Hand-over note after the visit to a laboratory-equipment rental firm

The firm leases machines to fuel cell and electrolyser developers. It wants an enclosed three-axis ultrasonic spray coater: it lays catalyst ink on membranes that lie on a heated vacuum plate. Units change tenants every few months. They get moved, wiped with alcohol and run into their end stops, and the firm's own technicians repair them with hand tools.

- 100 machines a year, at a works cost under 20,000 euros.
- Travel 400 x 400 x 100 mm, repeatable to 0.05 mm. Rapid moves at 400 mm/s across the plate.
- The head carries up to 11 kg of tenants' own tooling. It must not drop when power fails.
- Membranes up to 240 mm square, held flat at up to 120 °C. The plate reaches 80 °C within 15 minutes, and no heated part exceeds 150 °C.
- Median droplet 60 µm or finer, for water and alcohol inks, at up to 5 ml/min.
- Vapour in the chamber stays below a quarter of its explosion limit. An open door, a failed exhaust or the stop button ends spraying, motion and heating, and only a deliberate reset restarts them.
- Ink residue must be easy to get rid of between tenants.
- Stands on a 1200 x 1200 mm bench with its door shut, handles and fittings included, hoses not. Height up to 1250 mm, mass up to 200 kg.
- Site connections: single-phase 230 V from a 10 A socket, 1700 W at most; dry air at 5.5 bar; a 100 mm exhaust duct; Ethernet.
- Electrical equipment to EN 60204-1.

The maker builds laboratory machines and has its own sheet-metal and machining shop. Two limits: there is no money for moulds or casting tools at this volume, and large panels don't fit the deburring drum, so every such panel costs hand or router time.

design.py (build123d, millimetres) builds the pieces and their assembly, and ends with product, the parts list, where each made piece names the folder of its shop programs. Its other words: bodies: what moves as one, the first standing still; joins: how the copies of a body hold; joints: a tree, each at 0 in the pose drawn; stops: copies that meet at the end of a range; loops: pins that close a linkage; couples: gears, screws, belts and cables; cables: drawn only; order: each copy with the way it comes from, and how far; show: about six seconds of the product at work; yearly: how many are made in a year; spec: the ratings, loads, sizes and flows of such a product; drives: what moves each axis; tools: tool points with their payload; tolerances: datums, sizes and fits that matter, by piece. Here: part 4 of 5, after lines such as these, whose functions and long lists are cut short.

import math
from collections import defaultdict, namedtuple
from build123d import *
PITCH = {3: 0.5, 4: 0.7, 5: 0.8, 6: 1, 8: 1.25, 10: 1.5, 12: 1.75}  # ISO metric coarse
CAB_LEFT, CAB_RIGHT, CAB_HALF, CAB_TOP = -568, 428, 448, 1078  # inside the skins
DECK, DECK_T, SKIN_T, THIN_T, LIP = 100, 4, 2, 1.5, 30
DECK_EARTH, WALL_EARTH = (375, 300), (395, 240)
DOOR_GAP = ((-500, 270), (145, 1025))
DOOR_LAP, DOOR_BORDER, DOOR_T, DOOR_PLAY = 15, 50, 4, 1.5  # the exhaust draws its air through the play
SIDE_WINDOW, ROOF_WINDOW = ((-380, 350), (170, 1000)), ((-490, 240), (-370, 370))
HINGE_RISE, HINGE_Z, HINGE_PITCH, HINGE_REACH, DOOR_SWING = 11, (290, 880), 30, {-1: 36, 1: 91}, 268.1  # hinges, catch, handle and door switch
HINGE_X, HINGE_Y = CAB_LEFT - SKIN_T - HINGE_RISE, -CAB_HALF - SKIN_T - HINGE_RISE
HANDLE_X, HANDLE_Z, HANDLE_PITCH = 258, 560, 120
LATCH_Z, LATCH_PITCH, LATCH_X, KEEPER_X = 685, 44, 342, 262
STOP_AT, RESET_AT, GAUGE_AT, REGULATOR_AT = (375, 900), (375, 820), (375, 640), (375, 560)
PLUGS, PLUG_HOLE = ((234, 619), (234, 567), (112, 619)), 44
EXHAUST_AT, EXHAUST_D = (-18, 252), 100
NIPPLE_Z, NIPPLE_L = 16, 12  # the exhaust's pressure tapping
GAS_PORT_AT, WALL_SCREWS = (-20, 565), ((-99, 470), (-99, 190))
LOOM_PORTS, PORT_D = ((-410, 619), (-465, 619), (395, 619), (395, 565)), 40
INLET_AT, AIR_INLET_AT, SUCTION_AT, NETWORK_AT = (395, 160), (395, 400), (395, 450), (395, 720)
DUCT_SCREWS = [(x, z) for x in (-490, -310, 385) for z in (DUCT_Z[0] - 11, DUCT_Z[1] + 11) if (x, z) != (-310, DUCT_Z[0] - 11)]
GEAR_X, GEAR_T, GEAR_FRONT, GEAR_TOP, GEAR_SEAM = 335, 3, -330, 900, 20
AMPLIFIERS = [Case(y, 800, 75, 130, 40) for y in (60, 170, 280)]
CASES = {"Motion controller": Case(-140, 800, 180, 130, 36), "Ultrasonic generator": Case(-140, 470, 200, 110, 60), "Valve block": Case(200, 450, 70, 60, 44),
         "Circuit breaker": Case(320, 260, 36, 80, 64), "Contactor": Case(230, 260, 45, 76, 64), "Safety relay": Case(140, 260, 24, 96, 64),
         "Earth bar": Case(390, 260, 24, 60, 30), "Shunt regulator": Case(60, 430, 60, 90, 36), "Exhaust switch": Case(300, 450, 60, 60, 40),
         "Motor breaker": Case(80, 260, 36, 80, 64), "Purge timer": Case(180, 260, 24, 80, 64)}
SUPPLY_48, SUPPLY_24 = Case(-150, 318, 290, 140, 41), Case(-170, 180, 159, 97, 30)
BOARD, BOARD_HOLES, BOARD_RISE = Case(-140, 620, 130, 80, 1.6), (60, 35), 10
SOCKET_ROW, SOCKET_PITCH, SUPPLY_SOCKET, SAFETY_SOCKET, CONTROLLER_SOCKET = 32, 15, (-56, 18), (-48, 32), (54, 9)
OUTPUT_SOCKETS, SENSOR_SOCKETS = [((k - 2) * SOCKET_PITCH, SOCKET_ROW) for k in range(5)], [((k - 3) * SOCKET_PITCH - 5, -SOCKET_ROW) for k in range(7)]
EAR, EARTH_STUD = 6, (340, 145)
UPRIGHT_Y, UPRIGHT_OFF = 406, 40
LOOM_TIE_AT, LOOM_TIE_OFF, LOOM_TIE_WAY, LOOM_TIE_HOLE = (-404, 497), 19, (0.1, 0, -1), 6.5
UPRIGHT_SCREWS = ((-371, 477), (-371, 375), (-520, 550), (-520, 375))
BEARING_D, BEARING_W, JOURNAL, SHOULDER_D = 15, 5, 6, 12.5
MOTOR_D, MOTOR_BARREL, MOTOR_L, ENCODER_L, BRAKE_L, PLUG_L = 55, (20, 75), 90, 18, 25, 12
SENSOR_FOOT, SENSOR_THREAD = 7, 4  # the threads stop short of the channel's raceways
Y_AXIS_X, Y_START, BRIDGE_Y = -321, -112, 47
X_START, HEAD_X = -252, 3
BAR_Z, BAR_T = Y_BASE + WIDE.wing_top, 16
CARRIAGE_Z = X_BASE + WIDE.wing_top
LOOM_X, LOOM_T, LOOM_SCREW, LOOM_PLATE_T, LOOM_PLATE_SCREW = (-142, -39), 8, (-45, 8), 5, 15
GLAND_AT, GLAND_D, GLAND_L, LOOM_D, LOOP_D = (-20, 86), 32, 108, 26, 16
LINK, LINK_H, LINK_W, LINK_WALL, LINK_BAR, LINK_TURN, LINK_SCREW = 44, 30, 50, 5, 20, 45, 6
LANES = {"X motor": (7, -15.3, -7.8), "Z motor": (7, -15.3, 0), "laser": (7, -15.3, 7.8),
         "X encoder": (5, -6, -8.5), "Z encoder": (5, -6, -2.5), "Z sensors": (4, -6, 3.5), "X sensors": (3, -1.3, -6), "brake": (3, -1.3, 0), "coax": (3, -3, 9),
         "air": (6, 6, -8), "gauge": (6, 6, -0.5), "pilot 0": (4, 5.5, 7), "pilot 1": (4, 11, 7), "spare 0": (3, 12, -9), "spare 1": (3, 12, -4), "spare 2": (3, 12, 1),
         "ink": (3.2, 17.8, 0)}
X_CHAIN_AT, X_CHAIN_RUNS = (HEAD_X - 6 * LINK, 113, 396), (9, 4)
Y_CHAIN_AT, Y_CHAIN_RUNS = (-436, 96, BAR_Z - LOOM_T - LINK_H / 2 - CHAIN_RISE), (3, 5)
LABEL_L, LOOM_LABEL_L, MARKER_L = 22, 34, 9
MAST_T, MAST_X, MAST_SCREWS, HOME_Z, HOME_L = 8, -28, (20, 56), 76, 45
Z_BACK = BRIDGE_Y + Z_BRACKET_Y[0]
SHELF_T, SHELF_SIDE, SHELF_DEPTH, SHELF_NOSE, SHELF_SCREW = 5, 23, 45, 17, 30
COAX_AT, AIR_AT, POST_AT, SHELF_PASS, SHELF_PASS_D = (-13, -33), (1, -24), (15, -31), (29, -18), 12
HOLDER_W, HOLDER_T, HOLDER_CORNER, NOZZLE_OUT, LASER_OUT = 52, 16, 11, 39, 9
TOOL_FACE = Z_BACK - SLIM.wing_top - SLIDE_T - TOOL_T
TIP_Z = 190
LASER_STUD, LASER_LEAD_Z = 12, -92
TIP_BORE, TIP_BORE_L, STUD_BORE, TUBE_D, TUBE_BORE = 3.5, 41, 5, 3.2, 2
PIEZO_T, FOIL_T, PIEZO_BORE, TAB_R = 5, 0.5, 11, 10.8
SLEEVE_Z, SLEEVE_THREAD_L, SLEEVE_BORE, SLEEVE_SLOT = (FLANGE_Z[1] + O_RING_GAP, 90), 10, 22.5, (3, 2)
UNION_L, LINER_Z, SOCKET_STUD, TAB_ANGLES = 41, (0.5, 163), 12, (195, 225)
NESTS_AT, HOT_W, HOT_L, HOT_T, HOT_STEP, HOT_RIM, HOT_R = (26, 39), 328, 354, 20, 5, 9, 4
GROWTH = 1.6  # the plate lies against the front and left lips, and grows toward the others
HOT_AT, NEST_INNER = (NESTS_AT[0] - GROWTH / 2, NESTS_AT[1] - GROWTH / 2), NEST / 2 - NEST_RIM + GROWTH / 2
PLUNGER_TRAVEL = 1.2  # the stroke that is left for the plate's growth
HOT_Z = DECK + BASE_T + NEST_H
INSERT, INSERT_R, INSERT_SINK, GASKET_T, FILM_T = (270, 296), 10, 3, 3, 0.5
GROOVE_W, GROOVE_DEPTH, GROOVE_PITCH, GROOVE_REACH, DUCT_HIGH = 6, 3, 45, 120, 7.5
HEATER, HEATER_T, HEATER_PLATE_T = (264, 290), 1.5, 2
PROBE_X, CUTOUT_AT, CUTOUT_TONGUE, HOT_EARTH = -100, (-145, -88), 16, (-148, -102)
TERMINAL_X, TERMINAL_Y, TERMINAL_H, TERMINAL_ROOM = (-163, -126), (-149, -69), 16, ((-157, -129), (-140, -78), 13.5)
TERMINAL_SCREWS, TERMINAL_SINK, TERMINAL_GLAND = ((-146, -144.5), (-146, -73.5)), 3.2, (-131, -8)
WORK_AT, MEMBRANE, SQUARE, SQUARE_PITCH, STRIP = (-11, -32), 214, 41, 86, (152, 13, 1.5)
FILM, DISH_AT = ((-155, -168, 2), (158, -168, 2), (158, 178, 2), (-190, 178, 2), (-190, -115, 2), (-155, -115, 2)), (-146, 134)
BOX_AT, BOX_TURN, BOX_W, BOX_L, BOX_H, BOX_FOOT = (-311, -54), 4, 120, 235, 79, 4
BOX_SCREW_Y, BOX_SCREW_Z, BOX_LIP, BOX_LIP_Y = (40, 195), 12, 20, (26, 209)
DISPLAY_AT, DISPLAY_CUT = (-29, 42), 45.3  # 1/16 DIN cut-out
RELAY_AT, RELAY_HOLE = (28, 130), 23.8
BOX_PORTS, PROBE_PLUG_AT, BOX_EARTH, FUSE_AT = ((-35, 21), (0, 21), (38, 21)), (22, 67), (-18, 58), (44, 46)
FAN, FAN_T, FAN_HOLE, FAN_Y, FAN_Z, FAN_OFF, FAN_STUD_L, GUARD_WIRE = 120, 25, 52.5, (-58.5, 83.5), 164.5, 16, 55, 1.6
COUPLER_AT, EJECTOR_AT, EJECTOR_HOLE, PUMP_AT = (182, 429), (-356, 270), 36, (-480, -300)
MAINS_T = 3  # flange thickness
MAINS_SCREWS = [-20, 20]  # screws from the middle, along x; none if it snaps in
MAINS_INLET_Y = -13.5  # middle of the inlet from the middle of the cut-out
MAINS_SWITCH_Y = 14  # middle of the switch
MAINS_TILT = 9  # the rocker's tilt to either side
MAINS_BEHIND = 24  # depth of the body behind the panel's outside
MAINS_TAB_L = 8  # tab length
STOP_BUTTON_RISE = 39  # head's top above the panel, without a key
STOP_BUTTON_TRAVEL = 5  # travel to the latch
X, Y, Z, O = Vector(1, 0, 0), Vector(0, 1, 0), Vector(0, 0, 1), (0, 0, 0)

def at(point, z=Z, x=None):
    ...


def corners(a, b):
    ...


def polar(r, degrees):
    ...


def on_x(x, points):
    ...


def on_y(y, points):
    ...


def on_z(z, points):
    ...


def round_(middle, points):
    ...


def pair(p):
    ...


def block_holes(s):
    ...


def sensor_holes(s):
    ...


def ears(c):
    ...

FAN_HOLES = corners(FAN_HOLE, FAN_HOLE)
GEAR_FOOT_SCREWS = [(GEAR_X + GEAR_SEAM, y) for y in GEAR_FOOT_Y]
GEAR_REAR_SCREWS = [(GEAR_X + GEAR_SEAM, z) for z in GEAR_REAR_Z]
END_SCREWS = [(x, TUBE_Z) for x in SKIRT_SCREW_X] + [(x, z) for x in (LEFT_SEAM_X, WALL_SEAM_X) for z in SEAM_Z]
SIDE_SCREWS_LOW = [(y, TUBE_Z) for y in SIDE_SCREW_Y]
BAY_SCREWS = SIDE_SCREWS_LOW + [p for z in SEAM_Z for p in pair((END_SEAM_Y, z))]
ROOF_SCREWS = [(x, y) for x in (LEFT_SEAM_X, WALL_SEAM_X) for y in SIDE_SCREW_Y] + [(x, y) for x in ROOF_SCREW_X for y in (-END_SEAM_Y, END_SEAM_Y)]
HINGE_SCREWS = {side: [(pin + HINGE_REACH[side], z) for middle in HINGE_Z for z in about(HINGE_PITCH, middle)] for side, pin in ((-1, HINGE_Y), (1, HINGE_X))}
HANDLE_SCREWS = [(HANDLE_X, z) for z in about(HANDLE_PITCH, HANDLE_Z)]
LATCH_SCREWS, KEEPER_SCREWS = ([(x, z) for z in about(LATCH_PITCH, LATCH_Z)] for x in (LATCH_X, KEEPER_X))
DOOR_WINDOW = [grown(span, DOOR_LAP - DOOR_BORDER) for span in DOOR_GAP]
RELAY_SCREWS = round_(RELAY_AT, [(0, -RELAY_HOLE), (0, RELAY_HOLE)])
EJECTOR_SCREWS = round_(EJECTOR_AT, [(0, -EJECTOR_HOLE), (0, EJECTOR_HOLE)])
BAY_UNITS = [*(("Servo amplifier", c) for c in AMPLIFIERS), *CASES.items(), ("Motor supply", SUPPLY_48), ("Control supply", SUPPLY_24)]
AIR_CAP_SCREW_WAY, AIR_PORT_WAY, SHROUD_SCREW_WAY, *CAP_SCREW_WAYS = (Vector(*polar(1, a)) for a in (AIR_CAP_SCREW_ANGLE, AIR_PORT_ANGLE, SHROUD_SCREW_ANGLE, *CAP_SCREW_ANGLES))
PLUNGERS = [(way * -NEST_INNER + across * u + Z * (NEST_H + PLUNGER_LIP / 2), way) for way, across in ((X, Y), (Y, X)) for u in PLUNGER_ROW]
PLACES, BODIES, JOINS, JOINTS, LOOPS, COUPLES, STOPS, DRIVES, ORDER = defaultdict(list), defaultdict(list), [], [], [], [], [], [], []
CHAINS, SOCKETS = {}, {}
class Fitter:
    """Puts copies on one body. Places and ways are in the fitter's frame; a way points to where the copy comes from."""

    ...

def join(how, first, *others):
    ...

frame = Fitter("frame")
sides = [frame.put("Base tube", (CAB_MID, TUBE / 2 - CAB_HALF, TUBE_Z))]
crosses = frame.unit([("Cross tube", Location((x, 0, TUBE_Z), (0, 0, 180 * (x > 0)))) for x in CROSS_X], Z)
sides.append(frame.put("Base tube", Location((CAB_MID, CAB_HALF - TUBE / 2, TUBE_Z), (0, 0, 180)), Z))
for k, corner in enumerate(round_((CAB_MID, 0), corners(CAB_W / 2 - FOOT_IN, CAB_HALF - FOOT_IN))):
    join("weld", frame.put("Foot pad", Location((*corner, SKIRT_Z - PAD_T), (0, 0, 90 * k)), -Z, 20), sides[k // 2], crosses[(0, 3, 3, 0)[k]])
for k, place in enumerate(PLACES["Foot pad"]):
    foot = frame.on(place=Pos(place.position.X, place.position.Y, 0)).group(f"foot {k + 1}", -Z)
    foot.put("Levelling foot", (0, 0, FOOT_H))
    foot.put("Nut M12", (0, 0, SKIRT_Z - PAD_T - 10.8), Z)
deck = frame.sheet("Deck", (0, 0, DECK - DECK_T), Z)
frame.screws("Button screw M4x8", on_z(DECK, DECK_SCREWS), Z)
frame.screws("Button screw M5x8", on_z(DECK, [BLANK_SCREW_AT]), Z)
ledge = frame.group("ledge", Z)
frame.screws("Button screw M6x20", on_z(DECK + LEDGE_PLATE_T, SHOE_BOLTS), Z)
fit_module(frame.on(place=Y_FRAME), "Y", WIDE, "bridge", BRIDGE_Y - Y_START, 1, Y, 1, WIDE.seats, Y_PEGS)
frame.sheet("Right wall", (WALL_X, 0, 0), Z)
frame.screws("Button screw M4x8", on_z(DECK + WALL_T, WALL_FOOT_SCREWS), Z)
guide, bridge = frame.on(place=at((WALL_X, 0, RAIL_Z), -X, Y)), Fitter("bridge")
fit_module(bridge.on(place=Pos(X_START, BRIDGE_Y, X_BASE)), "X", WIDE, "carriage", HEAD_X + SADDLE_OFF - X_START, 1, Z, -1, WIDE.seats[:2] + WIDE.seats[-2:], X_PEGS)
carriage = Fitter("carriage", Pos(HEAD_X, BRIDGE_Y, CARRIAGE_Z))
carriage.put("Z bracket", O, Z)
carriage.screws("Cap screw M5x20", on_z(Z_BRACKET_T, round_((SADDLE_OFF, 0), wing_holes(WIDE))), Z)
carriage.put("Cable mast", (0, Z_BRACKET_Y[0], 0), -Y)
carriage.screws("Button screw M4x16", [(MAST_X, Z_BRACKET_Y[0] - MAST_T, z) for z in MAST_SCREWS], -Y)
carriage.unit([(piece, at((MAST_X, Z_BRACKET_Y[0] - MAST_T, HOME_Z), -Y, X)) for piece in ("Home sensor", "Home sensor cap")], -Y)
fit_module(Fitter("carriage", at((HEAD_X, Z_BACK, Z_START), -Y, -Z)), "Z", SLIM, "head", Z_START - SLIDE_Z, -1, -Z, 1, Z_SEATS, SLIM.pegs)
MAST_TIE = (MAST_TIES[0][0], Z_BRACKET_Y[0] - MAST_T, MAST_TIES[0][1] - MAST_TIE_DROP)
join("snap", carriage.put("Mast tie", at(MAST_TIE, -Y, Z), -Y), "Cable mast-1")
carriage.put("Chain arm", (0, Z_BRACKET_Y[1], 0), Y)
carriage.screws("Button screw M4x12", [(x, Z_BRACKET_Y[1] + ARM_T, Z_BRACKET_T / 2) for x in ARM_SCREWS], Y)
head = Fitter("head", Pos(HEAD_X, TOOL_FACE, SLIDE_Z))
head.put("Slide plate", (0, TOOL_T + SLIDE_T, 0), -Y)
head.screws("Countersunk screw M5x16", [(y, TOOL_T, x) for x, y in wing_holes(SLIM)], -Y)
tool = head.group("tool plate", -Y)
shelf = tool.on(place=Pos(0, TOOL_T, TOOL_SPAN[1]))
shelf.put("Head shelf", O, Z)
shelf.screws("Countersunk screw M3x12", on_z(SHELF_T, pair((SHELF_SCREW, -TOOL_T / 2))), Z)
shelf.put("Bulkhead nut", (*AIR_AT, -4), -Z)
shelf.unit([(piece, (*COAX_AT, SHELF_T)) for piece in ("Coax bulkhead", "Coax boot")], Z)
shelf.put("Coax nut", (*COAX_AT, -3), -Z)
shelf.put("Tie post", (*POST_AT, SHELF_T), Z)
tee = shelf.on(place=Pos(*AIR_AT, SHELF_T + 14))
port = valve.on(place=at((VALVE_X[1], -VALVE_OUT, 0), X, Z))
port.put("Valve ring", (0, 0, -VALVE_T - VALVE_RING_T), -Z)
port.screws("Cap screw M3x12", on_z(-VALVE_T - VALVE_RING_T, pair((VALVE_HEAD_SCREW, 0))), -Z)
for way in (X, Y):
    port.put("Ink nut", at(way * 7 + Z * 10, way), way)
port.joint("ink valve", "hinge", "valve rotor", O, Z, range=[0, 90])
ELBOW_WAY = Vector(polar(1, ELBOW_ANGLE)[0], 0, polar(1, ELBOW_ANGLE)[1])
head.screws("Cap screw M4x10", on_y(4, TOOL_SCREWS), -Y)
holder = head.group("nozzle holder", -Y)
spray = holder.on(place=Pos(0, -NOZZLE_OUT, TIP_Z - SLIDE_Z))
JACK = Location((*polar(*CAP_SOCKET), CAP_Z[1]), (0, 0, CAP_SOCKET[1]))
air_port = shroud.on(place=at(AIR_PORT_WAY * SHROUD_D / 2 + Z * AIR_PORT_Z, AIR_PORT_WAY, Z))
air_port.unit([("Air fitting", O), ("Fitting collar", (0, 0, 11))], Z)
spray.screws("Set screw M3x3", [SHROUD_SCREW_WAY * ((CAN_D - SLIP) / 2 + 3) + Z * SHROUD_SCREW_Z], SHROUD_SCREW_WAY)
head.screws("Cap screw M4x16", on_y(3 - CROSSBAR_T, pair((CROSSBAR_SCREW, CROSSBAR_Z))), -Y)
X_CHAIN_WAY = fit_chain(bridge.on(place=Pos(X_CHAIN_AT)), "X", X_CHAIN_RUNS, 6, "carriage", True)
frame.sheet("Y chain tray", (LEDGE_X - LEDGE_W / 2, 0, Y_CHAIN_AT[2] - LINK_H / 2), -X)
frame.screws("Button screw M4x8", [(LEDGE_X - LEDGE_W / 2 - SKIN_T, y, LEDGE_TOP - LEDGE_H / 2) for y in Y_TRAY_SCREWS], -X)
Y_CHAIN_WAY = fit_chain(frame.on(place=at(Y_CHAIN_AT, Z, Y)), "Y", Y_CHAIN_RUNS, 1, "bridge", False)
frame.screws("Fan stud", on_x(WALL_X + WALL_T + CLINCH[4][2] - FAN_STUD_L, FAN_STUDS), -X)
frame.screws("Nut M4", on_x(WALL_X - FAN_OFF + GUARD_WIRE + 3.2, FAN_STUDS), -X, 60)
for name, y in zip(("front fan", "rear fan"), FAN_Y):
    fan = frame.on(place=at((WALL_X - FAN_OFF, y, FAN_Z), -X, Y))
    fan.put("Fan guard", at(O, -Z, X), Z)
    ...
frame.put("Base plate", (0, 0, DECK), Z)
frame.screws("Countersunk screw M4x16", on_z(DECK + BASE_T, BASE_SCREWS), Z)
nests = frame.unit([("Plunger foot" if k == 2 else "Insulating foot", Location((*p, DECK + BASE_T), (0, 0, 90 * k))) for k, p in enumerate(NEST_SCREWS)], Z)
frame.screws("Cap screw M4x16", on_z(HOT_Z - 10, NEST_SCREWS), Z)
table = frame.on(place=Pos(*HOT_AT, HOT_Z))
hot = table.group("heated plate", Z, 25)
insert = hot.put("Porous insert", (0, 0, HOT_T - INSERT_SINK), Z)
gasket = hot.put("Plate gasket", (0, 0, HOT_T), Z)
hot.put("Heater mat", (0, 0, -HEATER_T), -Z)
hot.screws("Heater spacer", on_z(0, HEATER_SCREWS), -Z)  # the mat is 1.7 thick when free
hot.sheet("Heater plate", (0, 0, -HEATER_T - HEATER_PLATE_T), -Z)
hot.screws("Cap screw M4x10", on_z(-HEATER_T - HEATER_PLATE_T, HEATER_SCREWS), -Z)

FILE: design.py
HOT_LUG = hot.earth((*HOT_EARTH, 0), -Z, -Y, 8)
hot.screws("Thermal cutout", on_z(-HEATER_T - HEATER_PLATE_T, [CUTOUT_AT]), -Z)
hot.put("Terminal cover", O, -Z)  # over the cut-out, the earth lug and the joints of the mat's leads
hot.screws("Cap screw M3x20", on_z(TERMINAL_SINK - TERMINAL_H, TERMINAL_SCREWS), -Z)
hot.put("Heater gland", at((TERMINAL_X[0], *TERMINAL_GLAND), -X, Z), -X)
hot.unit([(piece, at((x, HOT_L / 2, DUCT_HIGH), Y)) for piece, x in (("Thermocouple", PROBE_X), ("Vacuum fitting", 0))], Y)
for point, way in PLUNGERS:  # they press the plate into the front left corner with 36 N each way
    frame.on(place=PLACES["Plunger foot"][0]).unit([(piece, at(point + way * (GROWTH - PLUNGER_TRAVEL), way)) for piece in ("Ball plunger", "Plunger ball")], -way, 20)
film = table.put("Mask film", (0, 0, HOT_T + GASKET_T), Z, 25)
join("rests", film, gasket, insert)
work = table.on(place=Pos(*WORK_AT, HOT_T + GASKET_T + FILM_T))
membrane = work.put("Membrane", (0, 0, -FILM_T), Z, 25)
join("rests", membrane, insert)
for square in work.unit([("Catalyst electrode", (i * SQUARE_PITCH, k * SQUARE_PITCH, 0)) for i in (-1, 0, 1) for k in (-1, 0, 1)], Z, 25):
    join("rests", square, membrane)
for strip in work.unit([("Border strip", Rot(0, 0, 90 * k) * Pos(0, (MEMBRANE + STRIP[1]) / 2 - 0.3, 0)) for k in range(4)], Z, 25):
    join("rests", strip, film)
dish = table.on(place=Pos(*DISH_AT, HOT_T + GASKET_T + FILM_T))
join("rests", dish.put("Petri dish", O, Z), film)
for spare in dish.unit([("Spare nut", (x, y, 1.5)) for x, y in ((-17, -14), (-11, -4), (0, -8), (1, 5), (11, -3), (21, 2))], Z):
    join("rests", spare, "Petri dish-1")

# Heater control box, ejector and pump
box = frame.on(place=Location((*BOX_AT, DECK + BOX_FOOT), (0, 0, BOX_TURN))).group("control box", Z, 15)
chassis = box.sheet("Box chassis", O)
BOX_LUG = box.earth(on_y(BOX_L - SKIN_T, [BOX_EARTH])[0], -Y, -Z, 6)
for foot in box.unit([("Rubber foot", p) for p in on_z(0, round_((0, BOX_L / 2), corners(42, BOX_L / 2 - 20)))], -Z):
    join("glue", foot, chassis)
    join("rests", foot, deck)
box.put("Solid state relay", Location((*RELAY_AT, SKIN_T), (0, 0, -90)), Z, 90)
box.screws("Button screw M4x8", on_z(SKIN_T + 3, RELAY_SCREWS), Z)
dial = box.on(place=at((DISPLAY_AT[0], 0, DISPLAY_AT[1]), -Y, X))
join("glue", *dial.unit([("Thermostat " + part, O) for part in ("case", "digits", "terminals")], Z, 90)[:2])  # the digits are part of the bought unit
join("snap", dial.put("Thermostat clamp", O, -Z, 85), "Thermostat case-1")
box.screws("Cord grip", on_y(BOX_L, BOX_PORTS), Y)
box.screws("Cord grip nut", on_y(BOX_L - SKIN_T, BOX_PORTS), -Y, 20)
box.screws("Fuse holder", on_y(BOX_L, [FUSE_AT]), Y)
box.screws("Cord grip nut", on_y(BOX_L - SKIN_T, [FUSE_AT]), -Y)
join("snap", box.put("Thermocouple plug", at(on_y(BOX_L, [PROBE_PLUG_AT])[0], Y, -X), Y), chassis)
box.put("Box cover", O, Z, 90)
for side in (-1, 1):
    box.screws("Button screw M3x6", [(side * (BOX_W / 2 + THIN_T), y, BOX_SCREW_Z) for y in BOX_SCREW_Y], X * side)
frame.put("Vacuum ejector", (*EJECTOR_AT, DECK), -X, 220)
frame.screws("Button screw M4x8", on_z(DECK + 4, EJECTOR_SCREWS), Z)
join("rests", frame.put("Syringe pump", (*PUMP_AT, DECK), Z), deck)
join("rests", frame.put("Cord coupler", (*COUPLER_AT, DECK), Z), deck)

# Control bay
panel = frame.group("gear plate", Y, 820)
panel.sheet("Gear plate", (GEAR_X, 0, 0))
panel = panel.on(place=at((GEAR_X + GEAR_T, 0, 0), X, Y))
for piece, c in BAY_UNITS:
    panel.put(piece, (c.y, c.z, 0), Z)
    panel.screws("Button screw M4x8", on_z(3, ears(c)), Z)
panel.screws("Earth stud", [(*EARTH_STUD, -GEAR_T)], -Z)
for piece, z in (("Earth lock washer", 0), ("Earth lug", 0.5), ("Earth nut", 1.5)):
    panel.put(piece, (*EARTH_STUD, z), Z)
posts = round_(BOARD, corners(*BOARD_HOLES))
panel.screws("Board standoff", on_z(0, posts), Z)
panel.screws("Cap screw M3x8", on_z(-GEAR_T, posts), -Z)
panel.put("IO board", (BOARD.y, BOARD.z, BOARD_RISE), Z)
panel.screws("Button screw M3x5", on_z(BOARD_RISE + BOARD.d, posts), Z)
frame.screws("Button screw M4x8", on_z(DECK + GEAR_T, GEAR_FOOT_SCREWS), Z)
DECK_LUG = frame.earth((*DECK_EARTH, DECK), Z, Y, 6)

# Walls, roof and door
middle = lambda window: [sum(span) / 2 for span in window]
side_wall = frame.group("left wall", -X)
side_wall.sheet("Left wall", (CAB_LEFT - SKIN_T, 0, 0))
join("glue", side_wall.put("Side pane", at((CAB_LEFT, *middle(SIDE_WINDOW)), X, Y), X), "Left wall-1")  # elastic glazing tape
frame.screws("Button screw M4x8", on_x(CAB_LEFT - SKIN_T, SIDE_SCREWS_LOW), -X)
rear, BACK = frame.group("rear wall", Y), CAB_HALF + SKIN_T
rear_wall = rear.sheet("Rear wall", (0, CAB_HALF, 0))
for snapped in rear.screws("Hole plug", on_y(CAB_HALF, PLUGS), -Y) + rear.screws("Loom bushing", on_y(BACK, LOOM_PORTS), Y):
    join("snap", snapped, rear_wall)
rear.screws("Gas port", on_y(CAB_HALF, [GAS_PORT_AT]), -Y)
rear.screws("Bulkhead nut", on_y(BACK, [GAS_PORT_AT]), Y)
air_inlet, suction_port = (rear.on(place=at(p, Y)) for p in on_y(BACK, [AIR_INLET_AT, SUCTION_AT]))
for passage in (air_inlet, suction_port):
    passage.unit([("Air bulkhead", O), ("Bulkhead collar", (0, 0, 11)), ("Bulkhead inner collar", (0, 0, -15))], Z)
rear.screws("Network socket", on_y(BACK, [NETWORK_AT]), Y)
rear.screws("Bulkhead nut", on_y(CAB_HALF, [AIR_INLET_AT, SUCTION_AT, NETWORK_AT]), -Y)
WALL_LUG = rear.earth(on_y(CAB_HALF, [WALL_EARTH])[0], -Y, Z, 6)
rear.screws("Cap screw M5x10", on_y(CAB_HALF, WALL_SCREWS), -Y)
rear.screws("Nut M5", on_y(BACK, WALL_SCREWS), Y)
inlet = rear.on(place=at(on_y(BACK, [INLET_AT])[0], Y, -X))
inlet.unit([("Mains inlet", O), ("Mains rocker", O, "rocker")], Z)
inlet.joint("mains switch", "hinge", "rocker", (0, MAINS_SWITCH_Y, MAINS_T - 1), Y, range=[0, 2 * MAINS_TILT], holds_by=["Mains rocker-1", "Mains inlet-1"])
inlet.screws("Countersunk screw M3x8", [(x, 0, MAINS_T + 0.16) for x in MAINS_SCREWS], Z)
rear.put("Exhaust collar", at(on_y(BACK, [EXHAUST_AT])[0], Y, X), Y)
rear.put("Fan guard", at(on_y(CAB_HALF, [EXHAUST_AT])[0], -Y, X), -Y)
rear.screws("Button screw M4x8", on_y(CAB_HALF - GUARD_WIRE, round_(EXHAUST_AT, FAN_HOLES)), -Y)
rear.screws("Upright standoff", on_y(CAB_HALF, UPRIGHT_SCREWS), -Y)
rear.screws("Button screw M4x8", on_y(BACK, UPRIGHT_SCREWS), Y)
upright = rear.put("Cable upright", (0, UPRIGHT_Y, 0), -Y)
LOOM_TIE = (on_y(UPRIGHT_Y - LOOM_TIE_OFF, [LOOM_TIE_AT])[0], LOOM_TIE_WAY)
join("snap", rear.put("Loom tie", at(*LOOM_TIE, Y), -Y), upright)
rear.screws("Button screw M4x8", on_y(UPRIGHT_Y, UPRIGHT_SCREWS), -Y)
frame.screws("Button screw M4x8", on_y(BACK, END_SCREWS + GEAR_REAR_SCREWS), Y)
frame.put("Rear duct", (0, BACK, 0), Y)
frame.screws("Button screw M4x6", on_y(BACK + THIN_T, DUCT_SCREWS), Y)
front = frame.group("front wall", -Y)
front.sheet("Front wall", (0, -CAB_HALF, 0))
stop = front.on(place=at(on_y(-BACK, [STOP_AT])[0], -Y, X))
stop.unit([("Stop button body", O), ("Stop button head", O, "stop button")], Z)
stop.put("Stop button nut", O, -Z)
stop.put("Stop button contacts", O, -Z)
stop.joint("stop button", "slide", "stop button", (0, 0, STOP_BUTTON_RISE), -Z, range=[0, STOP_BUTTON_TRAVEL], holds_by=["Stop button head-1", "Stop button body-1"])
front.screws("Reset button", on_y(-BACK, [RESET_AT]), -Y)
front.screws("Panel nut", on_y(-CAB_HALF, [RESET_AT]), Y)
front.put("Air regulator", at(on_y(-BACK, [REGULATOR_AT])[0], -Y), Y)
front.screws("Panel nut", on_y(-BACK, [REGULATOR_AT]), -Y)
front.screws("Air gauge", on_y(-BACK, [GAUGE_AT]), -Y)
front.screws("Bulkhead nut", on_y(-CAB_HALF, [GAUGE_AT]), Y)
front.put("Door switch", (LATCH_X, -BACK, LATCH_Z), -Y)
front.screws("Cap screw M4x20", on_y(-BACK - 13, LATCH_SCREWS), -Y)
frame.screws("Button screw M4x8", on_y(-BACK, END_SCREWS), -Y)
frame.put("Bay cover", (CAB_RIGHT, 0, 0), X)
frame.screws("Button screw M4x8", on_x(CAB_RIGHT + THIN_T, BAY_SCREWS), X)
door, DOOR_Y = Fitter("door").group("door", -Y), -BACK - DOOR_PLAY
door.sheet("Door frame", (0, DOOR_Y, 0))
join("glue", door.put("Door pane", at(on_y(DOOR_Y, [middle(DOOR_WINDOW)])[0], Y, X), Y), "Door frame-1")
catch = door.put("Door catch", (DOOR_GAP[0][1] + DOOR_LAP / 2, DOOR_Y, HANDLE_Z), Y)
join("glue", catch, "Door frame-1")
handle = door.put("Door handle", at((HANDLE_X, DOOR_Y - DOOR_T, HANDLE_Z), -Y, Z), -Y)
door.screws("Button screw M5x12", on_y(DOOR_Y, HANDLE_SCREWS), Y)
door.put("Door magnet", (KEEPER_X, DOOR_Y - DOOR_T, LATCH_Z), -Y)
door.screws("Cap screw M4x16", on_y(DOOR_Y - DOOR_T - 9, KEEPER_SCREWS), -Y)
for z in HINGE_Z:
    frame.unit([("Hinge fixed leaf", Location((HINGE_X, HINGE_Y, z), (0, 0, -90))), ("Hinge moving leaf", (HINGE_X, HINGE_Y, z), "door")], -Y)
frame.screws("Countersunk screw M4x16", on_x(HINGE_X, HINGE_SCREWS[-1]), -X)
Fitter("door").screws("Countersunk screw M4x12", on_y(HINGE_Y, HINGE_SCREWS[1]), -Y)
frame.joint("door", "hinge", "door", (HINGE_X, HINGE_Y, HINGE_Z[0]), -Z, range=[0, DOOR_SWING], holds_by=[catch, "Front wall-1"])  # a magnetic strip, which holds only when the door is shut
buffer = frame.put("Rubber foot", at((CAB_LEFT - SKIN_T, HINGE_Y + HANDLE_X - HINGE_X, HANDLE_Z), X), -X)  # the door folds back on it, so that nothing levers the hinges
join("glue", buffer, "Left wall-1")
STOPS.append({"joint": "door", "at": DOOR_SWING, "between": [handle, buffer]})
top = frame.group("roof", Z)
top.put("Roof", (0, 0, CAB_TOP))
join("glue", top.put("Roof pane", (*middle(ROOF_WINDOW), CAB_TOP + THIN_T), Z), "Roof-1")
frame.screws("Button screw M4x8", on_z(CAB_TOP + THIN_T, ROOF_SCREWS), Z)

# ---------------------------------------------------------------- cables and tubes
# 230 V, 10 A: inlet with fuse, breaker and both supplies; behind the contactor the generator and the heater box (800 W mat through the solid state relay
#   and the cut-out; fans, 2 x 16 W, through their own 0.5 A fuse).
# Earth: inlet, stud on the gear plate, earth bar, deck and rear wall. Every mains lead has three cores; they earth the heater box, the plate and the fans.
#   The coat is masked round the seam screws, which bond the other panels.
# 48 V, 31.5 A: motor supply, 10 A breaker, contactor, three amplifiers (4 A, 10 A peak); each feeds its motor by a 7 mm cable and reads its encoder by a 5 mm one.
#   The shunt regulator on the amplifiers' side takes the braking energy, 13 J at the most in one move.
# 24 V, 6.5 A: control supply, safety relay, the pump behind the contactor, I/O board and, through it, the motion controller. The board switches the Z brake
#   (0.3 A), the laser and the coils for shaping air, ink valve and ejector, and reads the limit and home sensors by one multicore to each axis.
# The stop button, the door switch and the exhaust switch each open both channels of the safety relay. At once it has the axes braked and drops the feed of
#   Z brake, shaping air and ink valve, which shuts. After 0.1 s it drops the contactor, which cuts amplifiers, generator, pump, heater and fans.
#   Only the reset button brings them back. Its line runs through the purge timer, which closes 4 minutes after the exhaust switch.
# The exhaust switch closes at 20 Pa of suction in the collar, about 60 m3/h. Air then enters at every gap, and 5 ml of alcohol a minute stays under
#   a tenth of its explosion limit.
# Air, 5.5 bar: inlet, valve block; from there to the ejector, to the ink valve's actuator, and through the regulator to the tee and the shroud.
#   The tee's branch leads back to the gauge. The orifice in the shroud's fitting passes 5 l/min at 0.3 bar and 14 at 2 bar.
CABLES = []
BLACK, GREY, WHITE, RED, ORANGE, AIR, BLUE, INK, EARTH = (f"{c} plastic" for c in ("black", "grey", "white", "#7a2018", "#e08a30", "#b8674d", "#6f9cc0", "#9cc2ea", "#7fae2a"))


def run(body, *points):
    """Stations on one body: a point, or (point, direction)."""
    return [(body, *map(Vector, p)) if len(tuple(p)) == 2 else (body, Vector(p), None) for p in points]


def lane(trunk, across, up):
    """One cable's place in a bundle."""
    out = []
    for body, point, way, side in trunk:
        way = Vector(way).normalized()
        side = (side - way * side.dot(way)).normalized()
        out.append((body, Vector(point) + side * across + way.cross(side) * up, way))
    return out


def in_loom(trunk, line):
    """A line of the main loom: in the round bundle, and in its compartment where the trunk is a chain."""
    links = X_CHAIN_WAY + Y_CHAIN_WAY
    return [lane([station], *(LANES[line][1:] if any(station is link for link in links) else LOOM[line]))[0] for station in trunk]


def cable(d, finish, *runs):
    stations, through = [s for r in runs for s in r], []
    for k, (body, point, way) in enumerate(stations):
        if way is None:
            way = sum(((b[1] - a[1]).normalized() for a, b in zip(stations[max(k - 1, 0):k + 1], stations[max(k, 1):k + 2])), Vector())
        through.append([body, point, way.normalized()])
    CABLES.append({"d": d, "finish": finish, "through": through})


def terminal(c, end, shift=0, leaving=True):
    """The terminal row at the top (1) or bottom (-1) of a unit in the bay."""
    return run("frame", ((GEAR_X + GEAR_T + max(c.d - 16, 18), c.y + shift, c.z + end * c.h / 2), Z * (end if leaving else -end)))


def board_end(socket, shift=0, leaving=True):
    return run("frame", (panel.point((BOARD.y + socket[0] + 2 + shift, BOARD.z + socket[1], BOARD_RISE + 7)), X * (1 if leaving else -1)))


def from_board(socket, shift=0):
    return board_end(socket, shift) + run("frame", ((400, 10, 560 + socket[0] / 8 + shift), Y))


def supply_end(c, shift, leaving=True):
    return run("frame", ((GEAR_X + GEAR_T + 12, c.y + c.w / 2, c.z + shift), Y * (1 if leaving else -1)))


def duct_way(inlet, outlet):
    return [("frame", *s) for s in (((inlet[0], 400, inlet[1]), Y, X), ((inlet[0], 453, inlet[1]), Y, X), ((inlet[0] - 40, 493, inlet[1]), -X, Y), ((-360, 493, inlet[1]), -X, Y),
                                    ((outlet[0], 453, outlet[1]), -Y, -X), ((outlet[0], 420, outlet[1]), -Y, -X), ((outlet[0] + 5, 380, outlet[1] - 42), -Z, -X))]


def plug(axis, k):
    """The end of a lead in the plug of a motor (0) or an encoder (1)."""
    mouth = SOCKETS[axis][k][1]
    return run(mouth.body, (mouth.point((0, 0, PLUG_L)), mouth.way(-Z)))


def tie(piece, body, point, way, side=None):
    fitter = Fitter(body)
    fitter.step([fitter.copy(piece, at(point, way, None if side is None else Vector(way).cross(side)))], None, 0, in_place="tied")


def sleeved(piece, body, start, way, length):
    """A straight length of a line, with a sleeve on it."""
    tie(piece, body, start, way)
    return (start, way), (Vector(start) + Vector(way).normalized() * length, way)


def in_box(point, way):
    return box.point(point), box.way(way)


CONTROLLER, GENERATOR, VALVES, BREAKER, CONTACTOR, SAFETY, EARTH_BAR, SHUNT, EXHAUST_SWITCH, MOTOR_BREAKER, PURGE_TIMER = CASES.values()
X_AMP, Z_AMP, Y_AMP = AMPLIFIERS
GLAND = Vector(Y_AXIS_X + LOOM_X[0], BRIDGE_Y + GLAND_AT[0], BAR_Z + GLAND_AT[1])

THROUGH_Y_CHAIN = [("frame", (Y_CHAIN_AT[0], 70, Y_CHAIN_AT[2]), Y, -X), *Y_CHAIN_WAY, ("bridge", (Y_CHAIN_AT[0], -12, 335), -Y, -X)]
TO_BRIDGE = [*duct_way(LOOM_PORTS[2], LOOM_PORTS[0])[:-1],
             *(("frame", p, way, -X) for p, way in (*sleeved("Loom label", "frame", (-405, 384, 588), -Z, LOOM_LABEL_L), LOOM_TIE, ((-391, 392, 430), -Z), ((-391, 392, 215), -Z),
                                                    ((-410, 335, 150), (-0.3, -1, 0)), ((Y_CHAIN_AT[0], 70, 150), -Y), ((Y_CHAIN_AT[0], 30, 190), Z))),
             *THROUGH_Y_CHAIN,
             *(("bridge", *s) for s in (((-482, -52, 345), (-1, 0, 0.4), Y), ((-526, -12, 398), (0, 0.8, 1), Y), (GLAND - X * 14, X, Y), (GLAND + X * (GLAND_L + 1), X, Y)))]
TO_CARRIAGE = [*TO_BRIDGE, ("bridge", (-325, 60, 438), (0.25, 1, -0.4), -X), ("bridge", (-303, 103, 410), (1, 0.6, -0.6), Y), *X_CHAIN_WAY,
               ("carriage", (HEAD_X - 64, X_CHAIN_AT[1] - 2, 503), (-1, -0.3, 0.1), Y)]
TO_MAST = [*TO_CARRIAGE, ("carriage", (-80, 66, 510), (0.15, -1, 0.25), -X)]
# The service loop leaves the mast's tie left of the slide plate and hangs free in a bight 290 long. Its far end, at the right of the shelf, is 154 to 165 from the tie.
SERVICE_LOOP = [("carriage", carriage.point(MAST_TIE), -Y, X), ("carriage", (-54, -66, 543), (0.08, -1, 0.1), X),
                ("head", (-10, -162, 524), (1, -0.1, -0.45), Y), ("head", (42, -130, 505), (1, 1, -0.1), Y - X)]
TO_LEDGE = [*duct_way(LOOM_PORTS[3], LOOM_PORTS[1]), ("frame", (-480, 392, 400), -Z, -X), ("frame", (-480, 392, 330), -Z, -X)]
NOZZLE = Vector(HEAD_X, TOOL_FACE - NOZZLE_OUT, TIP_Z)
SHELF = lambda p, z: shelf.point((*p, z))

# Each cable's place in the main loom and in the service loop
LOOM = {"X motor": (-3.5, -8), "X encoder": (3, -0.5), "X sensors": (10, 2), "Z motor": (-8, -2), "Z encoder": (8.5, -3.5), "Z sensors": (-9, 4.5), "brake": (-2, -3), "laser": (3.5, -7),
        "air": (-3.5, 8.5), "gauge": (3.5, 8.5), "pilot 0": (-5, 3.5), "pilot 1": (7, 4.5), "coax": (-1.5, 1), "spare 0": (3.5, 4), "spare 1": (0.5, 4.5), "spare 2": (7, 1), "ink": (9.5, 9.5)}
LOOP = {"air": (-3, 3.5), "gauge": (3, 3.5), "pilots": ((5, -1.5), (-5.5, -1.5)), "coax": (3, -4.5), "spares": ((-2.5, -4.5), (0.5, -3), (0.5, -6)), "laser": (-1.5, -1)}

# X axis: motor, encoder, sensors
cable(7, RED, terminal(X_AMP, -1, -22), in_loom(TO_BRIDGE, "X motor"), run("bridge", ((-329, 58, 444), Y), (-330, 82, 436), ((-346, 97, 427), -X)), plug("X", 0))
cable(5, RED, terminal(X_AMP, -1, 22), in_loom(TO_BRIDGE, "X encoder"), run("bridge", ((-338, 48, 440), Y), ((-362, 64, 438), -X), (-408, 74, 432), ((-416, 98, 409), -Z)), plug("X", 1))
cable(3, GREY, from_board(SENSOR_SOCKETS[0]), in_loom(TO_BRIDGE, "X sensors"), run("bridge", (-326, 66, 433), (-308, 84, 418), (-280, 82, 398), ((-238, 79, 393), X)))
cable(3, GREY, run("bridge", ((-216, 79, 393), X), ((-180, 81, 384), X), ((180, 81, 384), X), ((214, 79, 393), X)))
cable(4, GREY, run("bridge", ((-200, 82, 378), -Z), *sleeved("Sensor marker", "bridge", (-200, 82, 326), -Z, MARKER_L), ((-203, 82, 304), -Z), ((-195, 82, 294), X),
                   ((-188, 82, 305), Z), ((-196, 82, 330), Z), ((-196, 82, 378), Z)))  # spare length of the sensor lead, drawn apart
tie("Lead tie", "bridge", (-198, 82, 330), Z)
# Z axis: motor, encoder, brake and sensors
cable(7, BLACK, terminal(Z_AMP, -1, -22), in_loom(TO_CARRIAGE, "Z motor"),
      run("carriage", (-78, 72, 518), (-84, 32, 544), (-67, 10, 559), (-36, 17, 560), (42, 26, 557), (67, 26, 569), (55, 17, 594)), plug("Z", 0))
cable(5, BLACK, terminal(Z_AMP, -1, 22), in_loom(TO_MAST, "Z encoder"),
      run("carriage", (-72, 36, 536), (-46, 28, 552), (40, 36, 553), *sleeved("Encoder label", "carriage", (75, 10, 575), (0.15, -0.25, 1), LABEL_L), (64, -4, 632), (58, -14, 672)), plug("Z", 1))
cable(4, BLACK, from_board(SENSOR_SOCKETS[4]), in_loom(TO_MAST, "Z sensors"), run("carriage", (-50, 26, 508), (-85, 16, 468), (-46, 15, 442), ((16, 15, 441), X), (35, 0, 445), ((28, -18, 472), Z)))
cable(3, BLACK, run("carriage", ((HEAD_X + MAST_X, Z_BACK, CARRIAGE_Z + HOME_Z), Y), (-34, 22, 506), ((-68, 50, 509), (-0.6, 1, 0))))
cable(3, RED, from_board(OUTPUT_SOCKETS[0]), in_loom(TO_MAST, "brake"), run("carriage", (-44, 36, 524), (-14, 28, 560), ((-10, 20, 640), Z), ((-6, 2, 670), -Y)))
cable(3, BLACK, run("carriage", ((28, -14, 472), -Z), (26, -12, 420), ((28, -18, 352), -Z)))
# Shaping air and its gauge line, the valve's two pilot lines, three spare lines, the nozzle's coaxial lead and the laser
cable(6, AIR, run("frame", ((REGULATOR_AT[0], 30 - BACK, REGULATOR_AT[1] + 18), Z), ((406, -340, 612), Y)), in_loom(TO_MAST, "air"), lane(SERVICE_LOOP, *LOOP["air"]),
      run("head", (78, -86, 513), (76, -76, 545), (52, -78, 561), *sleeved("Tube label", "head", (31, -79, 558), (-1, 0, -0.5), LABEL_L), (SHELF(AIR_AT, 62), -Z)))
cable(6, AIR, run("frame", ((GAUGE_AT[0], 16 - BACK, GAUGE_AT[1]), Y), ((408, -340, 626), Y)), in_loom(TO_MAST, "gauge"), lane(SERVICE_LOOP, *LOOP["gauge"]),
      run("head", (68, -105, 509), (73, -87, 513), *sleeved("Tube label", "head", tee.point((49, 0, 23)), -X, LABEL_L), (tee.point((22, 0, 23)), -X)))
cable(6, AIR, run("head", (SHELF(AIR_AT, -9), -Z), (27, -73, 422), (52, -67, 394), (58, -63, 372), (58, -70, 340), (78, -111, 318), (87, -149, 297), (78, -162, 278), (57, -149, 265),
                  (air_port.point((0, 0, 13)), -AIR_PORT_WAY)))
for k, finish in enumerate((BLUE, AIR)):
    mouth, gap = (PLACES["Pilot elbow"][k] * Pos(16, 0, 8)).position, 4.4 * k
    hole = (SHELF_PASS[0] - 2.2 + gap, SHELF_PASS[1])
    cable(4, finish, terminal(VALVES, 1, 14 + 12 * k), in_loom(TO_MAST, f"pilot {k}"), lane(SERVICE_LOOP, *LOOP["pilots"][k]),
          run("head", (80, -83, 508 + gap), (60, -68, 536 + gap), (SHELF(hole, 30), -Z), (SHELF(hole, -4), -Z), (22 + gap, -96, 426 - gap), (mouth, -ELBOW_WAY)))
for k, (reach, z) in enumerate(((76, 497), (78, 488), (89, 475))):
    cable(3, WHITE, in_loom(TO_MAST, f"spare {k}"), lane(SERVICE_LOOP[:-1], *LOOP["spares"][k]),
          run("head", (29, -164, 503 - 4 * k), ((reach - 10, -166, z - 6), X), (reach, -156, z), ((reach - 12, -146, z + 4), -X)))
cable(3, WHITE, terminal(GENERATOR, 1, 80), run("frame", ((405, 40, 555), Y)), in_loom(TO_MAST, "coax"), lane(SERVICE_LOOP[:2], *LOOP["coax"]),
      run("head", ((-22, -140, 543), X), (12, -104, 551), (2, -90, 560), (-10, -88, 535), (SHELF(COAX_AT, SHELF_T + 27), -Z)))
for station in (*SERVICE_LOOP[1:3], ("head", (79, -85, 511), (0.3, 0.6, 0.75))):  # they only gather the lines
    tie("Tube tie", *station)
cable(3, WHITE, run("head", *sleeved("Coax sleeve", "head", SHELF(COAX_AT, SHELF_T - 16), -Z, LABEL_L), (-12, -80, 429), (-14, -70, 444), (-26, -70, 459), (-40, -72, 430), (-38, -72, 361),
                    (-20, -80, 336), (6, -84, 346), (spray.point(JACK.position + Z * 24), -Z)))
for k, angle in enumerate(TAB_ANGLES):  # half a turn of slack lets the cap be held clear for soldering
    cable(0.8, (RED, BLACK)[k], run("head", ((PLACES["Electrode foil"][k] * Pos(10, 0, FOIL_T)).position, Z), (spray.point((*polar(10, angle), SLEEVE_Z[1])), Z),
                                    *(spray.point((*polar(13, angle + (2 * k - 1) * 45 * n), 96 + n)) for n in (1, 2, 3)),
                                    (spray.on(place=JACK).point((1.8 * k, 0, -SOCKET_STUD - 3)), Z)))
BREAKOUT = [((x, -19, 552), X) for x in (-70, -44)]
cable(7, ORANGE, from_board(OUTPUT_SOCKETS[1]), in_loom(TO_CARRIAGE, "laser"), run("carriage", (-76, 72, 507), (-75, 30, 521), (-82, 0, 538), *BREAKOUT))
tie("Lead label", "carriage", *BREAKOUT[0])
for x in (-0.7, 0.7):  # its two cores go on to the laser
    hole = (SHELF_PASS[0] + x, SHELF_PASS[1] + 3.3)
    cable(1.3, GREY, run("carriage", BREAKOUT[1], (-40 + x, -26, 550), (-52 + x, -42, 546)), lane(SERVICE_LOOP[1:], LOOP["laser"][0] + x, LOOP["laser"][1]),
          run("head", (80, -81, 511 + x), (60, -64, 538 + x), (SHELF(hole, 30), -Z), (SHELF(hole, -4), -Z),
              *((head.point((42 + x, -2, z)), -Z) for z in (40, -66)), (head.point((5, -LASER_OUT, LASER_LEAD_Z - x)), -X)))
# Ink: through the Y chain, then in a free bight that is long enough for all of X and Z
cable(TUBE_D, INK, run("frame", ((PUMP_AT[0], PUMP_AT[1] + 108, DECK + 104), Y)), in_loom(THROUGH_Y_CHAIN, "ink"),
      run("bridge", (-476, -66, 320), (-535, -100, 370), (-490, -122, 425), (-400, -122, 394), ((-305, -115, 373), X), (-239, -115, 389)),
      run("head", ((-152, -122, 423), X), (-82, -126, 406), (-11, -134, 377), (31, -142, 372), (port.point((0, 30, 10)), Y)))
cable(TUBE_D, INK, run("head", (port.point((30, 0, 10)), Z), (51, -92, 448), (23, -110, 476), (-5, -120, 454), (-8, -122, 407), (NOZZLE + Z * LINER_Z[1], -Z)))
# Y axis: motor, encoder, sensors
for k, (d, shift, place, x, y) in enumerate(((7, -22, (-4, 0), -383, -223), (5, 22, (-2, 6), -392, -276))):
    cable(d, BLACK, terminal(Y_AMP, -1, shift), lane(TO_LEDGE, *place),
          run("frame", ((-476, 392, 200 + d), -Z), (-440, 340, 170), ((x, 230, 190), -Y), ((x, -100, 200), -Y), ((x - 8, y, 340), Z), ((x + 12 + 18 * k, y, 380 + 14 * k), X)), plug("Y", k))
cable(3, GREY, from_board(SENSOR_SOCKETS[2]), lane(TO_LEDGE, -2, -6),
      run("frame", ((-476, 404, 215), -Z), ((-430, 422, 185), X), ((-380, 420, 240), Z), ((-378, 416, 305), Z), (-358, 400, 329), ((-353, 376, 332), -Y)))
cable(3, GREY, run("frame", ((-353, 354, 332), -Y), ((-356, 300, 306), -Y), ((-356, -30, 306), -Y), ((-353, -76, 332), -Y)))
# Vacuum, heater, fans and pump. The plate's tube is of PTFE and its lead is sheathed in silicone.
cable(6, WHITE, terminal(VALVES, 1, -14), lane(TO_LEDGE, 4, 6), run("frame", ((-480, 384, 180), -Z), (-430, 330, 122), ((-366, 285, 130), X)))
cable(6, WHITE, run("frame", ((-356, 300, 135), Y), ((-381, 380, 133), Y), ((-381, 415, 134), Y), ((-355, 436, 135), X), (-176, 430, 148), (-10, 410, 131), (table.point((0, HOT_L / 2 + 17, DUCT_HIGH)), -Y)))
MAINS_IN, FAN_OUT, HEATER_OUT = ([in_box((x, BOX_L + y, z), Y * way) for y in (-10, 24)[::way]] for (x, z), way in zip(BOX_PORTS, (-1, 1, 1)))
cable(7, WHITE, terminal(CONTACTOR, 1, 7), run("frame", ((392, 340, 500), Z)), lane(TO_LEDGE, 4, -1), run("frame", ((-484, 392, 170), -Z), (-440, 300, 108), *MAINS_IN, in_box((15, 160, 18), (1, -1, 0))))
HEATER_LEAD = (((-234, 180, 114), (0.2, -1, 0)), ((-226, 42, 114), -Y), ((-186, -82, 115), (1, -0.7, 0)))
HEATER_ENTRY = [(table.point((TERMINAL_X[0] + x, *TERMINAL_GLAND)), X) for x in (-15, 9)]
cable(6, BLACK, run("frame", in_box((41, 160, 18), Y), *HEATER_OUT, (-268, 230, 119), *HEATER_LEAD[:2], (-221, -28, 114), HEATER_LEAD[2], *HEATER_ENTRY))
cable(1.2, RED, run("frame", in_box((PROBE_PLUG_AT[0], BOX_L + 12, 81), Y), (-280, 235, 150), (-200, 240, 120), (-110, 262, 135), ((HOT_AT[0] + PROBE_X, HOT_AT[1] + HOT_L / 2 + 14, HOT_Z + DUCT_HIGH), -Y)))
UNDER = lambda x, y, z, way: (table.point((x, y, z)), way)
cable(2.2, RED, run("frame", HEATER_ENTRY[1], UNDER(-142, -118, -10, Y), UNDER(CUTOUT_AT[0], CUTOUT_AT[1] - 5, -7, Y)))
cable(2.2, RED, run("frame", UNDER(CUTOUT_AT[0] + 3, CUTOUT_AT[1] - 4, -9.5, -Y), UNDER(-HEATER[0] / 2, CUTOUT_AT[1] - 20, -1.2, X)))
cable(2.2, BLUE, run("frame", HEATER_ENTRY[1], UNDER(-HEATER[0] / 2, -126, -1.2, X)))
cable(2.5, EARTH, run("frame", HEATER_ENTRY[1], HOT_LUG))
cable(2.5, EARTH, run("frame", in_box((BOX_PORTS[0][0], BOX_L - 8, BOX_PORTS[0][1]), -Y), BOX_LUG))
for point, way in HEATER_LEAD:
    tie("Lead marker", "frame", point, way)
for d, finish, start, end in ((2, RED, (-15, 84, 30), ((20, 100, 18), Y)), (3, BLACK, (-42, 84, 30), ((5.5, 152, 18), X)), (1.2, RED, (-15, 84, 56), ((PROBE_PLUG_AT[0], BOX_L, PROBE_PLUG_AT[1]), Y))):
    cable(d, finish, run("frame", in_box(start, Y), in_box(*end)))
for x, z in ((15, 18), (10, 12)):  # the fans' live core, to their fuse and back
    cable(2.2, RED, run("frame", in_box((x, 160, z), Y), in_box((FUSE_AT[0], BOX_L - 30, FUSE_AT[1] + z - 15), Y)))
cable(7, BLACK, run("frame", in_box((10, 160, 12), Y), *FAN_OUT, (-330, 290, 114), (-356, 326, 119), ((-388, 380, 112), Y), ((-355, 440, 114), X), (-180, 430, 119), ((COUPLER_AT[0] - 43, COUPLER_AT[1], DECK + 18), X)))
cable(5.5, BLACK, run("frame", ((COUPLER_AT[0] + 43, COUPLER_AT[1], DECK + 24), X), (275, 405, 132), (282, 330, 128), ((266, FAN_Y[1] + FAN / 2, 160), -Y)))
cable(5.5, BLACK, run("frame", ((COUPLER_AT[0] + 43, COUPLER_AT[1] - 6, DECK + 20), X), (262, 398, 124), (222, 384, 122), (204, 366, 122), (228, 352, 122), (264, 320, 122), (229, 213, 125), (262, 165, 112), ((286, 120, 103), -Y), ((284, 30, 103), -Y), ((274, 12, 108), -X), ((266, 13, 135), Z), ((266, FAN_Y[0] + FAN / 2, 160), -Y)))
for k, start in enumerate((terminal(CONTROLLER, -1, 80) + run("frame", ((405, 100, 590), Y)), terminal(CONTACTOR, 1, -2) + run("frame", ((402, 340, 500), Z)))):  # the pump's control and supply
    cable(4, WHITE, start, lane(TO_LEDGE, 4 + 5 * k, 3 * k - 7),
          run("frame", ((-490 - 5 * k, 396, 180), -Z), ((-530 - 5 * k, 300, 103), -Y), ((-530 - 5 * k, -100, 103), -Y), ((-515 - 10 * k, PUMP_AT[1] + 110, 130), -Y)))
# The exhaust's suction, from the collar to its switch
cable(6, WHITE, run("frame", ((EXHAUST_AT[0] + EXHAUST_D / 2 + NIPPLE_L, BACK + NIPPLE_Z, EXHAUST_AT[1]), X), (200, BACK + NIPPLE_Z, 320),
                    ((SUCTION_AT[0] - 35, BACK + 45, SUCTION_AT[1]), X), (suction_port.point((0, 0, 13)), -Y)))
cable(6, WHITE, run("frame", (suction_port.point((0, 0, -14)), -Y), (panel.point((EXHAUST_SWITCH.y + EXHAUST_SWITCH.w / 2, EXHAUST_SWITCH.z, 18)), -Y)))
# In the bay
cable(7, BLACK, run("frame", (inlet.point((4, MAINS_SWITCH_Y + 3.5, -MAINS_BEHIND - MAINS_TAB_L)), -Y)), terminal(BREAKER, -1, 12, False))
cable(3, EARTH, run("frame", (inlet.point((0, MAINS_INLET_Y + 2, -MAINS_BEHIND - MAINS_TAB_L)), -Y), (panel.point((EARTH_STUD[0] + 17, EARTH_STUD[1], 3.1)), -Y)))
for end, lug in ((-1, DECK_LUG), (1, WALL_LUG)):
    cable(3, EARTH, terminal(EARTH_BAR, end), run("frame", lug))
for k, c in enumerate((SUPPLY_48, SUPPLY_24)):
    cable(5, BLACK, terminal(BREAKER, 1, -13), run("frame", ((400, 260, 345 + 8 * k), -Y), (400, 70, 335 + 8 * k)), supply_end(c, -30, False))
cable(5, BLACK, terminal(BREAKER, 1), run("frame", ((386, 298, 325), -Y), ((386, 277, 290), -Z), ((386, 277, 225), -Z), ((386, 254, 198), -Y)), terminal(CONTACTOR, -1, 0, False))
cable(5, BLACK, terminal(CONTACTOR, 1, 15), run("frame", ((385, 190, 335), -Y), ((385, -20, 365), -Y)), terminal(GENERATOR, -1, 80, False))
cable(6, RED, supply_end(SUPPLY_48, 30), run("frame", ((358, 50, 348), (0.4, 1, 0))), terminal(MOTOR_BREAKER, 1, 9, False))
cable(6, RED, terminal(MOTOR_BREAKER, -1, 9), run("frame", ((392, 130, 175), Y), ((385, 170, 175), Y)), terminal(CONTACTOR, -1, -15, False))
for k, c in enumerate(AMPLIFIERS):
    cable(5, RED, terminal(CONTACTOR, 1, -15), run("frame", ((418, c.y, 480), Z), ((418, c.y - 20, 860), Z), ((390, c.y - 22, 895), -X)), terminal(c, 1, -22, False))
    cable(4, GREY, terminal(CONTROLLER, 1, 70 - 20 * k), run("frame", ((360, -10, 915 + 8 * k), Y)), terminal(c, 1, 22, False))
cable(4, RED, supply_end(SUPPLY_24, 20), run("frame", ((370, 80, 170), Y)), terminal(SAFETY, -1, -9, False))
cable(4, RED, supply_end(SUPPLY_24, 5), run("frame", ((376, 170, 160), Y)), terminal(CONTACTOR, -1, -7, False))
cable(5, RED, terminal(CONTACTOR, 1, -15), run("frame", ((360, 150, 345), -Y)), terminal(SHUNT, -1, 18, False))
cable(4, ORANGE, terminal(EXHAUST_SWITCH, -1, -18), run("frame", ((378, 200, 360), -Y)), terminal(SAFETY, 1, -4, False))
cable(4, RED, supply_end(SUPPLY_24, 35), run("frame", ((390, -20, 270), Z), ((412, -60, 560), Z)), board_end(SUPPLY_SOCKET, leaving=False))
cable(6, GREY, board_end(CONTROLLER_SOCKET), run("frame", ((385, -84, 670), Z)), terminal(CONTROLLER, -1, 56, False))
cable(3, ORANGE, board_end(SAFETY_SOCKET), run("frame", ((395, 40, 640), Y), ((392, 135, 420), -Z)), terminal(SAFETY, 1, 0, False))
cable(3, ORANGE, terminal(SAFETY, -1, 8), run("frame", ((392, 195, 190), Y)), terminal(CONTACTOR, -1, 15, False))
cable(3, ORANGE, terminal(CONTROLLER, -1, 68), run("frame", ((388, 50, 660), Y), ((384, 142, 420), -Z)), terminal(SAFETY, 1, 3, False))
cable(3, GREY, terminal(CONTROLLER, -1, -80), terminal(GENERATOR, 1, -80, False))
cable(5, BLUE, run("frame", ((NETWORK_AT[0], BACK - 12, NETWORK_AT[1]), -Y), ((395, 320, 700), -Y), ((372, -90, 696), -Y)), terminal(CONTROLLER, -1, 20, False))
for trunk, branch in ((0, 1), (2, 3), (4, 5), (4, 6)):  # each multicore fans out to its axis's sockets
    cable(2, GREY, board_end(SENSOR_SOCKETS[branch]), from_board(SENSOR_SOCKETS[trunk])[1:])
for k, socket in enumerate(OUTPUT_SOCKETS[2:]):
    cable(3, GREY, board_end(socket), run("frame", ((378, -50, 656 - 4 * k), Y), (366, 60, 524 - 4 * k), ((356, VALVES.y - VALVES.w / 2, VALVES.z + 10 - 10 * k), Y)))
cable(4, ORANGE, run("frame", ((STOP_AT[0], 47 - BACK, STOP_AT[1]), Y), ((410, -300, 780), -Z), (412, -200, 400), (400, 90, 360)), terminal(SAFETY, 1, -9, False))
for x, c, shift in ((-2, SAFETY, -6.5), (2, PURGE_TIMER, 6)):
    cable(2, ORANGE, run("frame", ((RESET_AT[0] + 2 * x, 20 - BACK, RESET_AT[1]), Y), ((416 + x, -340, 740), -Z), (419 + x, -206, 394), (406 + x, 90, 352)), terminal(c, 1, shift, False))
cable(4, ORANGE, terminal(PURGE_TIMER, 1, -6), run("frame", ((386, 156, 324), -Y)), terminal(SAFETY, 1, -2.5, False))  # the reset's line, the timer's feed and its start from behind the exhaust switch
for x in (-1.6, 1.6):
    cable(3, ORANGE, run("frame", ((LATCH_X + x, -BACK, LATCH_Z), Y), ((LATCH_X + x, -430, LATCH_Z), Y), ((404 + x, -320, 760), -Z), (406 + x, -200, 385), (400 + x, 90, 368)), terminal(SAFETY, 1, 7 + x, False))
cable(6, BLUE, run("frame", (air_inlet.point((0, 0, 13)), Y), ((AIR_INLET_AT[0], BACK + 55, AIR_INLET_AT[1] - 45), -Z), ((AIR_INLET_AT[0], BACK + 55, 4), -Z)))  # from the air main
cable(6, BLUE, run("frame", ((AIR_INLET_AT[0], BACK - 14, AIR_INLET_AT[1]), -Y), ((385, 270, 380), -Y)), terminal(VALVES, -1, 22, False))
cable(6, BLUE, terminal(VALVES, -1, -22), run("frame", ((395, 130, 390), -Y), (415, -250, 520), ((REGULATOR_AT[0], 42 - BACK, REGULATOR_AT[1]), -Y)))


SHOW_SPEED = {"X": 320, "Y": 320, "Z": 80, "ink valve": 600, "door": 120}


def chain_bend(place, travel):
    """How far a chain's hinge is bent; place counts from the first hinge of the arch, which moves half as far as the axis."""
    k = place - travel / (2 * LINK)
    return LINK_TURN * max(0, min(1, k + 1, 4 - k))


def moves(*targets):
    now, steps = defaultdict(int), []
    for axis, target in targets:
        span = sorted((now[axis], target))
        stops = sorted((v for v in range(-6 * LINK, 8 * LINK, 2 * LINK) if span[0] < v < span[1] and axis in CHAINS), reverse=target < now[axis])
        for value in [*stops, target]:
            hinges = {name: chain_bend(k, value) - chain_bend(k, 0) for name, k in CHAINS.get(axis, {}).items() if chain_bend(k, (value + now[axis]) / 2) < LINK_TURN}
            steps.append({"move": {axis: value, **hinges}, "seconds": round(max(abs(value - now[axis]) / SHOW_SPEED[axis], 0.08), 2), "steady": True})
            now[axis] = value
    return steps


SHOW = moves(("X", -88), ("Y", 22), ("Z", -10), ("X", 110), ("Y", 108), ("X", -88), ("Y", 194), ("X", 110), ("ink valve", 90), ("Z", 80), ("X", -176), ("Y", 0), ("X", 0), ("Z", 0), ("door", 110))


# ---------------------------------------------------------------- pieces
def made(material, finish, *names, **words):
    return {name: {"folder": name.lower().replace(" ", "_"), "material": material, "finish": finish, **words} for name in names}


def bought(what, material, finish, grams, *threads, **words):
    return {"bought": what, "material": material, "finish": finish, "grams": grams, **({"threads": [t for group in threads for t in group]} if threads else {}), **words}


def female(d, points, way, depth, pitch=None, male=False):
    return [{"male": male, "d": d, "pitch": pitch or PITCH[d], "from": Vector(p), "to": Vector(p) + way * depth} for p in points]


def male(d, z0, z1, pitch=None):
    return female(d, [(0, 0, z0)], Z, z1 - z0, pitch, True)


def guide_set(name, s, grams):
    what = f"ball screw guide set: channel {s.w} x {s.length}, nut block and ball screw 10 x {s.lead}, matched"
    return {name + " channel": bought(what, "bearing steel", "blackened steel", grams[0], female(s.m, on_x(0, pair(s.end_screw)), X, 10), female(s.m, on_x(s.length, pair(s.end_screw)), -X, 10),
                                      female(3, on_y(s.w / 2, sensor_holes(s)), -Y, SENSOR_THREAD)),
            name + " nut block": bought(what, "bearing steel", "blackened steel", grams[1], female(s.m, on_z(s.block_top, block_holes(s)), -Z, 9)),
            name + " ball screw": bought(what, "bearing steel", "bright steel", grams[2], male(JOURNAL, -21.5, -12, 0.75))}

STEEL, SHEET, ALLOY, SOFT_ALLOY, STAINLESS = "mild steel S235", "steel DC01", "aluminium 6061-T6", "aluminium 5052-H32", "stainless steel 316"
CREAM, ANODISED = "#e4e6da paint", "#17171a anodised"
MOTOR = "brushless servo motor NEMA 23, 48 V 125 W, 0.4 N m rated, 1.0 N m peak, 3000 rpm"
ENCODER, BRAKE = "optical kit encoder, 1000 lines with index, 5 V", "power-off brake 0.5 N m, 24 V, 46 x 25, set-screw hub for a 6 mm shaft"
THRUST, RAIL = "angular contact ball bearing 719/6, 6 x 15 x 5", "profile rail and carriage 15, low, 530 long, 7.8 kN"
CHAIN, FAN_UNIT = "cable chain, pitch 44, inside 24 x 40 with three dividers, radius 57", "axial fan 120 x 120 x 25 with shaded-pole motor, 230 V 16 W, 115 m3/h"
